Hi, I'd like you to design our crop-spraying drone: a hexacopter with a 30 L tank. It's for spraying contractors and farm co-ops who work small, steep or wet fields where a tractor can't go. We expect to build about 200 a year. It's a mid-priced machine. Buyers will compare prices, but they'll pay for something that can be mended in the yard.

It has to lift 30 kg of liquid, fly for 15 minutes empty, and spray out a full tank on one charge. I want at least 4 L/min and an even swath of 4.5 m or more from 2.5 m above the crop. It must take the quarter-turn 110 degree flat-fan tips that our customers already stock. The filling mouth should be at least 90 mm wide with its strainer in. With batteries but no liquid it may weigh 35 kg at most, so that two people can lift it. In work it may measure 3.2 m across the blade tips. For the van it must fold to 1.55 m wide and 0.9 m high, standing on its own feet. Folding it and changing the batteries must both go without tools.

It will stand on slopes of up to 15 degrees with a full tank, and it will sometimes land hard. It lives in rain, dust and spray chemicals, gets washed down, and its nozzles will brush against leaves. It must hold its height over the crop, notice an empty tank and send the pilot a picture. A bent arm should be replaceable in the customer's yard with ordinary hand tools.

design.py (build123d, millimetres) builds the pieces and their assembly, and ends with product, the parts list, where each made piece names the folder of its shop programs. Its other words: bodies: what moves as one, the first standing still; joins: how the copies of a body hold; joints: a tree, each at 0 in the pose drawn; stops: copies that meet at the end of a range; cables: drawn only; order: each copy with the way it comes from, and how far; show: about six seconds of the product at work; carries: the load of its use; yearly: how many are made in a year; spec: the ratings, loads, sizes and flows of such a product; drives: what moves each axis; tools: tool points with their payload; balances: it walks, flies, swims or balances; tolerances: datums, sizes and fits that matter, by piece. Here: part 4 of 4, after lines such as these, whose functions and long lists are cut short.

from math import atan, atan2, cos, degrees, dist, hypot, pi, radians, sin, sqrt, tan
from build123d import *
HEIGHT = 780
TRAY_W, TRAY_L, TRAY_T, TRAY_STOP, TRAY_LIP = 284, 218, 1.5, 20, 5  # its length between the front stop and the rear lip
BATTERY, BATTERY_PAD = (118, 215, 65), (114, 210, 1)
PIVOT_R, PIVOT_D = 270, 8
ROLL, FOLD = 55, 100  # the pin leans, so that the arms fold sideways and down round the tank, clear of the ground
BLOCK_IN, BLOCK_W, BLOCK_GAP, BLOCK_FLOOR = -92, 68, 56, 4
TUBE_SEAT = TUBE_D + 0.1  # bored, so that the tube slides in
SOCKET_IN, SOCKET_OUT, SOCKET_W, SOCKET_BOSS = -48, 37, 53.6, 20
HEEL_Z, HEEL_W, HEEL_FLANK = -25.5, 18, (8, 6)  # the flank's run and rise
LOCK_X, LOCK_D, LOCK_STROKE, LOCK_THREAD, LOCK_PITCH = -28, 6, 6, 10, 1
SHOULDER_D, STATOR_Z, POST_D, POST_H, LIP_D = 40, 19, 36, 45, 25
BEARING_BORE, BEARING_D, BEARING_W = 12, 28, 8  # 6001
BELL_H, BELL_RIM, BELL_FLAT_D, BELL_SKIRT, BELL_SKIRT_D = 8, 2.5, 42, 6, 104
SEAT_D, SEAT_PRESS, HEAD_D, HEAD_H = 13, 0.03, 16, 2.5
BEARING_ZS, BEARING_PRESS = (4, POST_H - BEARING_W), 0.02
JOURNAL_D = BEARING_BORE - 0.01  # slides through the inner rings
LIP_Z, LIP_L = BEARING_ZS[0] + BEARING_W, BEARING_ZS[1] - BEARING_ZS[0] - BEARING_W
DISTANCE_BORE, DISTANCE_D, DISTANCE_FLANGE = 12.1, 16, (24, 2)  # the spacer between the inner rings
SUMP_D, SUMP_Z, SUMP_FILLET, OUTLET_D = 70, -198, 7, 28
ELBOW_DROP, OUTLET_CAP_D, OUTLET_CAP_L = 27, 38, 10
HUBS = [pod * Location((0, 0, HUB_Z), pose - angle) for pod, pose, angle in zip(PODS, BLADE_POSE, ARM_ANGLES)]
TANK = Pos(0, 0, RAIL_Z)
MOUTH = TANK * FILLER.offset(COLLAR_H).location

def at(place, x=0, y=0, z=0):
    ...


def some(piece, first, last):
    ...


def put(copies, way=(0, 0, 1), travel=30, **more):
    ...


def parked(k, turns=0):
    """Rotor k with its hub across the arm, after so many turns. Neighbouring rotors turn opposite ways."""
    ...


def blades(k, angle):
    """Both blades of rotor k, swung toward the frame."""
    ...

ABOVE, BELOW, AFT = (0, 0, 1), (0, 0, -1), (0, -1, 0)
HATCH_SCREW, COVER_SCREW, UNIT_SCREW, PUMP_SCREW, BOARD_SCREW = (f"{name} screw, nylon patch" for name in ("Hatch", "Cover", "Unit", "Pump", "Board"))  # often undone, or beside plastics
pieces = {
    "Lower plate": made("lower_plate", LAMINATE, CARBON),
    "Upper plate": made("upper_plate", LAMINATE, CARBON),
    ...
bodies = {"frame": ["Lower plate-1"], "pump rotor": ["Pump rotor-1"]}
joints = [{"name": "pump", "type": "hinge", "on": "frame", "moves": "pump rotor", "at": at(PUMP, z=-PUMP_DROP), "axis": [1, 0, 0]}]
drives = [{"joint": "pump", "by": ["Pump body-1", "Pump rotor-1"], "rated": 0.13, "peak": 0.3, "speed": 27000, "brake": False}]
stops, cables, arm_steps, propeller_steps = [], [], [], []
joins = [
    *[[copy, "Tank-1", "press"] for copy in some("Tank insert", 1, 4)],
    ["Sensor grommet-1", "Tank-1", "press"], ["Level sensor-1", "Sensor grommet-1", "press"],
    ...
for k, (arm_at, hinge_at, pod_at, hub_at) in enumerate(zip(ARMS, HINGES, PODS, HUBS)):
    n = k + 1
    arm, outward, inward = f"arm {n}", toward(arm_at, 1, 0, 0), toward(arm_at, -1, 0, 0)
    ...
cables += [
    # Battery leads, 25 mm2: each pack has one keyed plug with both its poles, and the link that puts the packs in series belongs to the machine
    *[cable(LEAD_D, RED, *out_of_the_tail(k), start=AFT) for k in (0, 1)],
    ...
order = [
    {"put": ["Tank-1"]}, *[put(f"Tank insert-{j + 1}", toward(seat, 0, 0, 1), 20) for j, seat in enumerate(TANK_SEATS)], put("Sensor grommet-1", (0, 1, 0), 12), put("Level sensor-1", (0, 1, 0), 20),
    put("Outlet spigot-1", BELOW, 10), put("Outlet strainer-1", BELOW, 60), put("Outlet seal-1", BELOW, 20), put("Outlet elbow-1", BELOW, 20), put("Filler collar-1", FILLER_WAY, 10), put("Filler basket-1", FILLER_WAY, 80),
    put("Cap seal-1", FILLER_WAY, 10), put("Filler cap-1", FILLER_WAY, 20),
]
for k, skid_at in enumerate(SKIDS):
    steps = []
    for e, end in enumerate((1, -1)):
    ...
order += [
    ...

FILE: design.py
    put(some("Arm power plug", 1, 6) + some("Auxiliary plug", 1, 2), ABOVE, 14), put("Hatch gasket-1", ABOVE, 10), put(some("Hatch stop", 1, 6), ABOVE, 10),
    put("Hatch-1", ABOVE, 10), put(some(HATCH_SCREW, 1, 6), ABOVE, 20), *[{"put": [copy], "path": [[0, 0, TRAY_LIP - BATTERY_PAD[2] + 0.2], [0, -260, 0]]} for copy in some("Battery", 1, 2)],
    {"put": some("Battery strap", 1, 2), "in_place": "threaded"}, put(some("Battery plug", 1, 2) + some("Balance plug", 1, 2), AFT, 30),
    *propeller_steps,
]


def all_arms(move, value):
    return {joint: angle for k in range(6) for joint, angle in move(k, value).items()}


def each(joint, value):
    return {f"{joint} {k + 1}": value for k in range(6)}


product = {
    "name": "30 L crop-spraying hexacopter drone",
    "yearly": 200,
    "pieces": pieces,
    "bodies": bodies,
    "joins": joins,
    "joints": joints,
    "stops": stops,
    "drives": drives,
    "tools": [{"on": "Tank-1", "at": at(TANK), "payload_kg": 30}],
    "balances": True,

    "tolerances": {
        # Heel, cradle and stop face are milled to the pivot's bore, so that the lock drops in at both ends; the tube has 0.05 to 0.2 of play in its seats
        # The socket's width and the gap between the cheeks are milled, so that the friction washers slide in and the springs press them
        "Root socket": {"features": [{"at": [LOCK_X, 0, HEEL_Z], "place": 0.04}, {"at": [SOCKET_OUT / 2, 0, 0], "d": TUBE_SEAT, "size": "H9"},
                                     {"at": [-PIVOT_D, SOCKET_W / 2, 0], "place": 0.05}]},
        "Hinge block": {"features": [{"at": [SOCKET_IN, 0, HEEL_Z], "place": 0.05}, *[{"at": [-PIVOT_D, side * BLOCK_GAP / 2, 0], "place": 0.05} for side in (-1, 1)]]},
        "Motor mount": {"features": [{"at": [0, 0, 0], "d": TUBE_SEAT, "size": "H9"}]},
        # Bearings: 12 g5 and 28 N7. Spacer and lips differ by 0.08 at most, which the bearings' own end play takes up
        "Rotor shaft": {"features": [{"at": [JOURNAL_D / 2, 0, -POST_H / 2], "size": "js5", "ra": 0.4}, {"at": [(SEAT_D + SEAT_PRESS) / 2, 0, BELL_H], "size": "js5"}]},
        "Stator carrier": {"features": [*[{"at": [0, 0, z + BEARING_W / 2], "d": BEARING_D - BEARING_PRESS, "size": [-0.008, 0.013]} for z in BEARING_ZS],
                                        *[{"at": [(LIP_D + BEARING_D) / 4, 0, z], "place": 0.02} for z in (LIP_Z, LIP_Z + LIP_L)]]},
        "Bearing spacer": {"features": [{"at": [DISTANCE_D / 2 - 0.5, 0, z], "place": 0.02} for z in (-LIP_L / 2, LIP_L / 2)]},
        "Rotor bell": {"features": [{"at": [0, 0, BELL_H], "d": SEAT_D, "size": "H6"}]}},
    "carries": [{"on": ["Tank-1"], "newtons": 300}],
    # Main rail: two 6S packs in series, 45.6 V; 160 A in a loaded hover, 220 A at the motors' rating, 540 A at their peak for up to 10 s.
    #   Plugs, 25 mm2 leads and terminals bear that. Nothing that could cut all motors lies in it; pulling a battery plug isolates the machine.
    #   It feeds the distribution board, and from there six motor controllers (each its own 80 A fuse, XT90, 12 AWG; 27, 37 and 89 A),
    #   the pump (XT30, 5 A fuse, 1.3 A) and the power module (XT30, 5 A fuse, 0.5 A).
    #   The packs have no protection board, which could cut the motors in the air: the power module reports their voltage,
    #   and the flight controller brings the machine home before they are flat.
    # 5 V rail, 3 A, from the power module: flight controller, and through it both GNSS pucks, flow meter and level sensor.
    # 12 V rail, 2 A, from the power module: radio link, camera (through the radio link) and radar (through the flight controller).
    # Each motor: its own sensorless controller (12 AWG phases, 52 A rated, 104 A peak), throttle lead from the flight controller; the controller feeds the arm lamp.
    #   It is set to 89 A from the rail and 4,500 rpm at most, so that fresh packs overload neither plugs nor blades.
    # Pump: built-in controller, speed lead from the flight controller. There is no brake, encoder or stop button: the handset stops the motors.
    # Leads of several cores are one cable each, and their small plugs are left off
    "cables": cables,
    "order": order,
    "show": [
        {"move": all_arms(parked, 1), "seconds": 0.7},
        {"move": {**all_arms(parked, 10), "pump": 3600}, "seconds": 2.4, "steady": True},
        {"move": all_arms(parked, 11), "seconds": 0.6},
        {"move": {**each("lock", LOCK_STROKE), **all_arms(blades, 90)}, "seconds": 0.7},
        {"move": each("fold", FOLD), "seconds": 1.6},
        {"move": each("lock", 0), "seconds": 0.3},
    ],
    "spec": {"size": [None, None, HEIGHT], "grams": 28000, "volts": 45.6, "watts": 2900, "run_hours": 0.25, "use": "outdoor, wet", "rpm": 3000,
             "loads": [{"on": "Propeller hub-1", "newtons": 216, "way": [0, 0, 1], "at": at(HUBS[0])}],  # 22 kgf, a rotor's peak thrust
             "flows": [{"of": "water", "bar": 0, "in": at(MOUTH, z=-10), "out": at(TANK, 18, 0, SUMP_Z - ELBOW_DROP), "bore": 6}]},
}
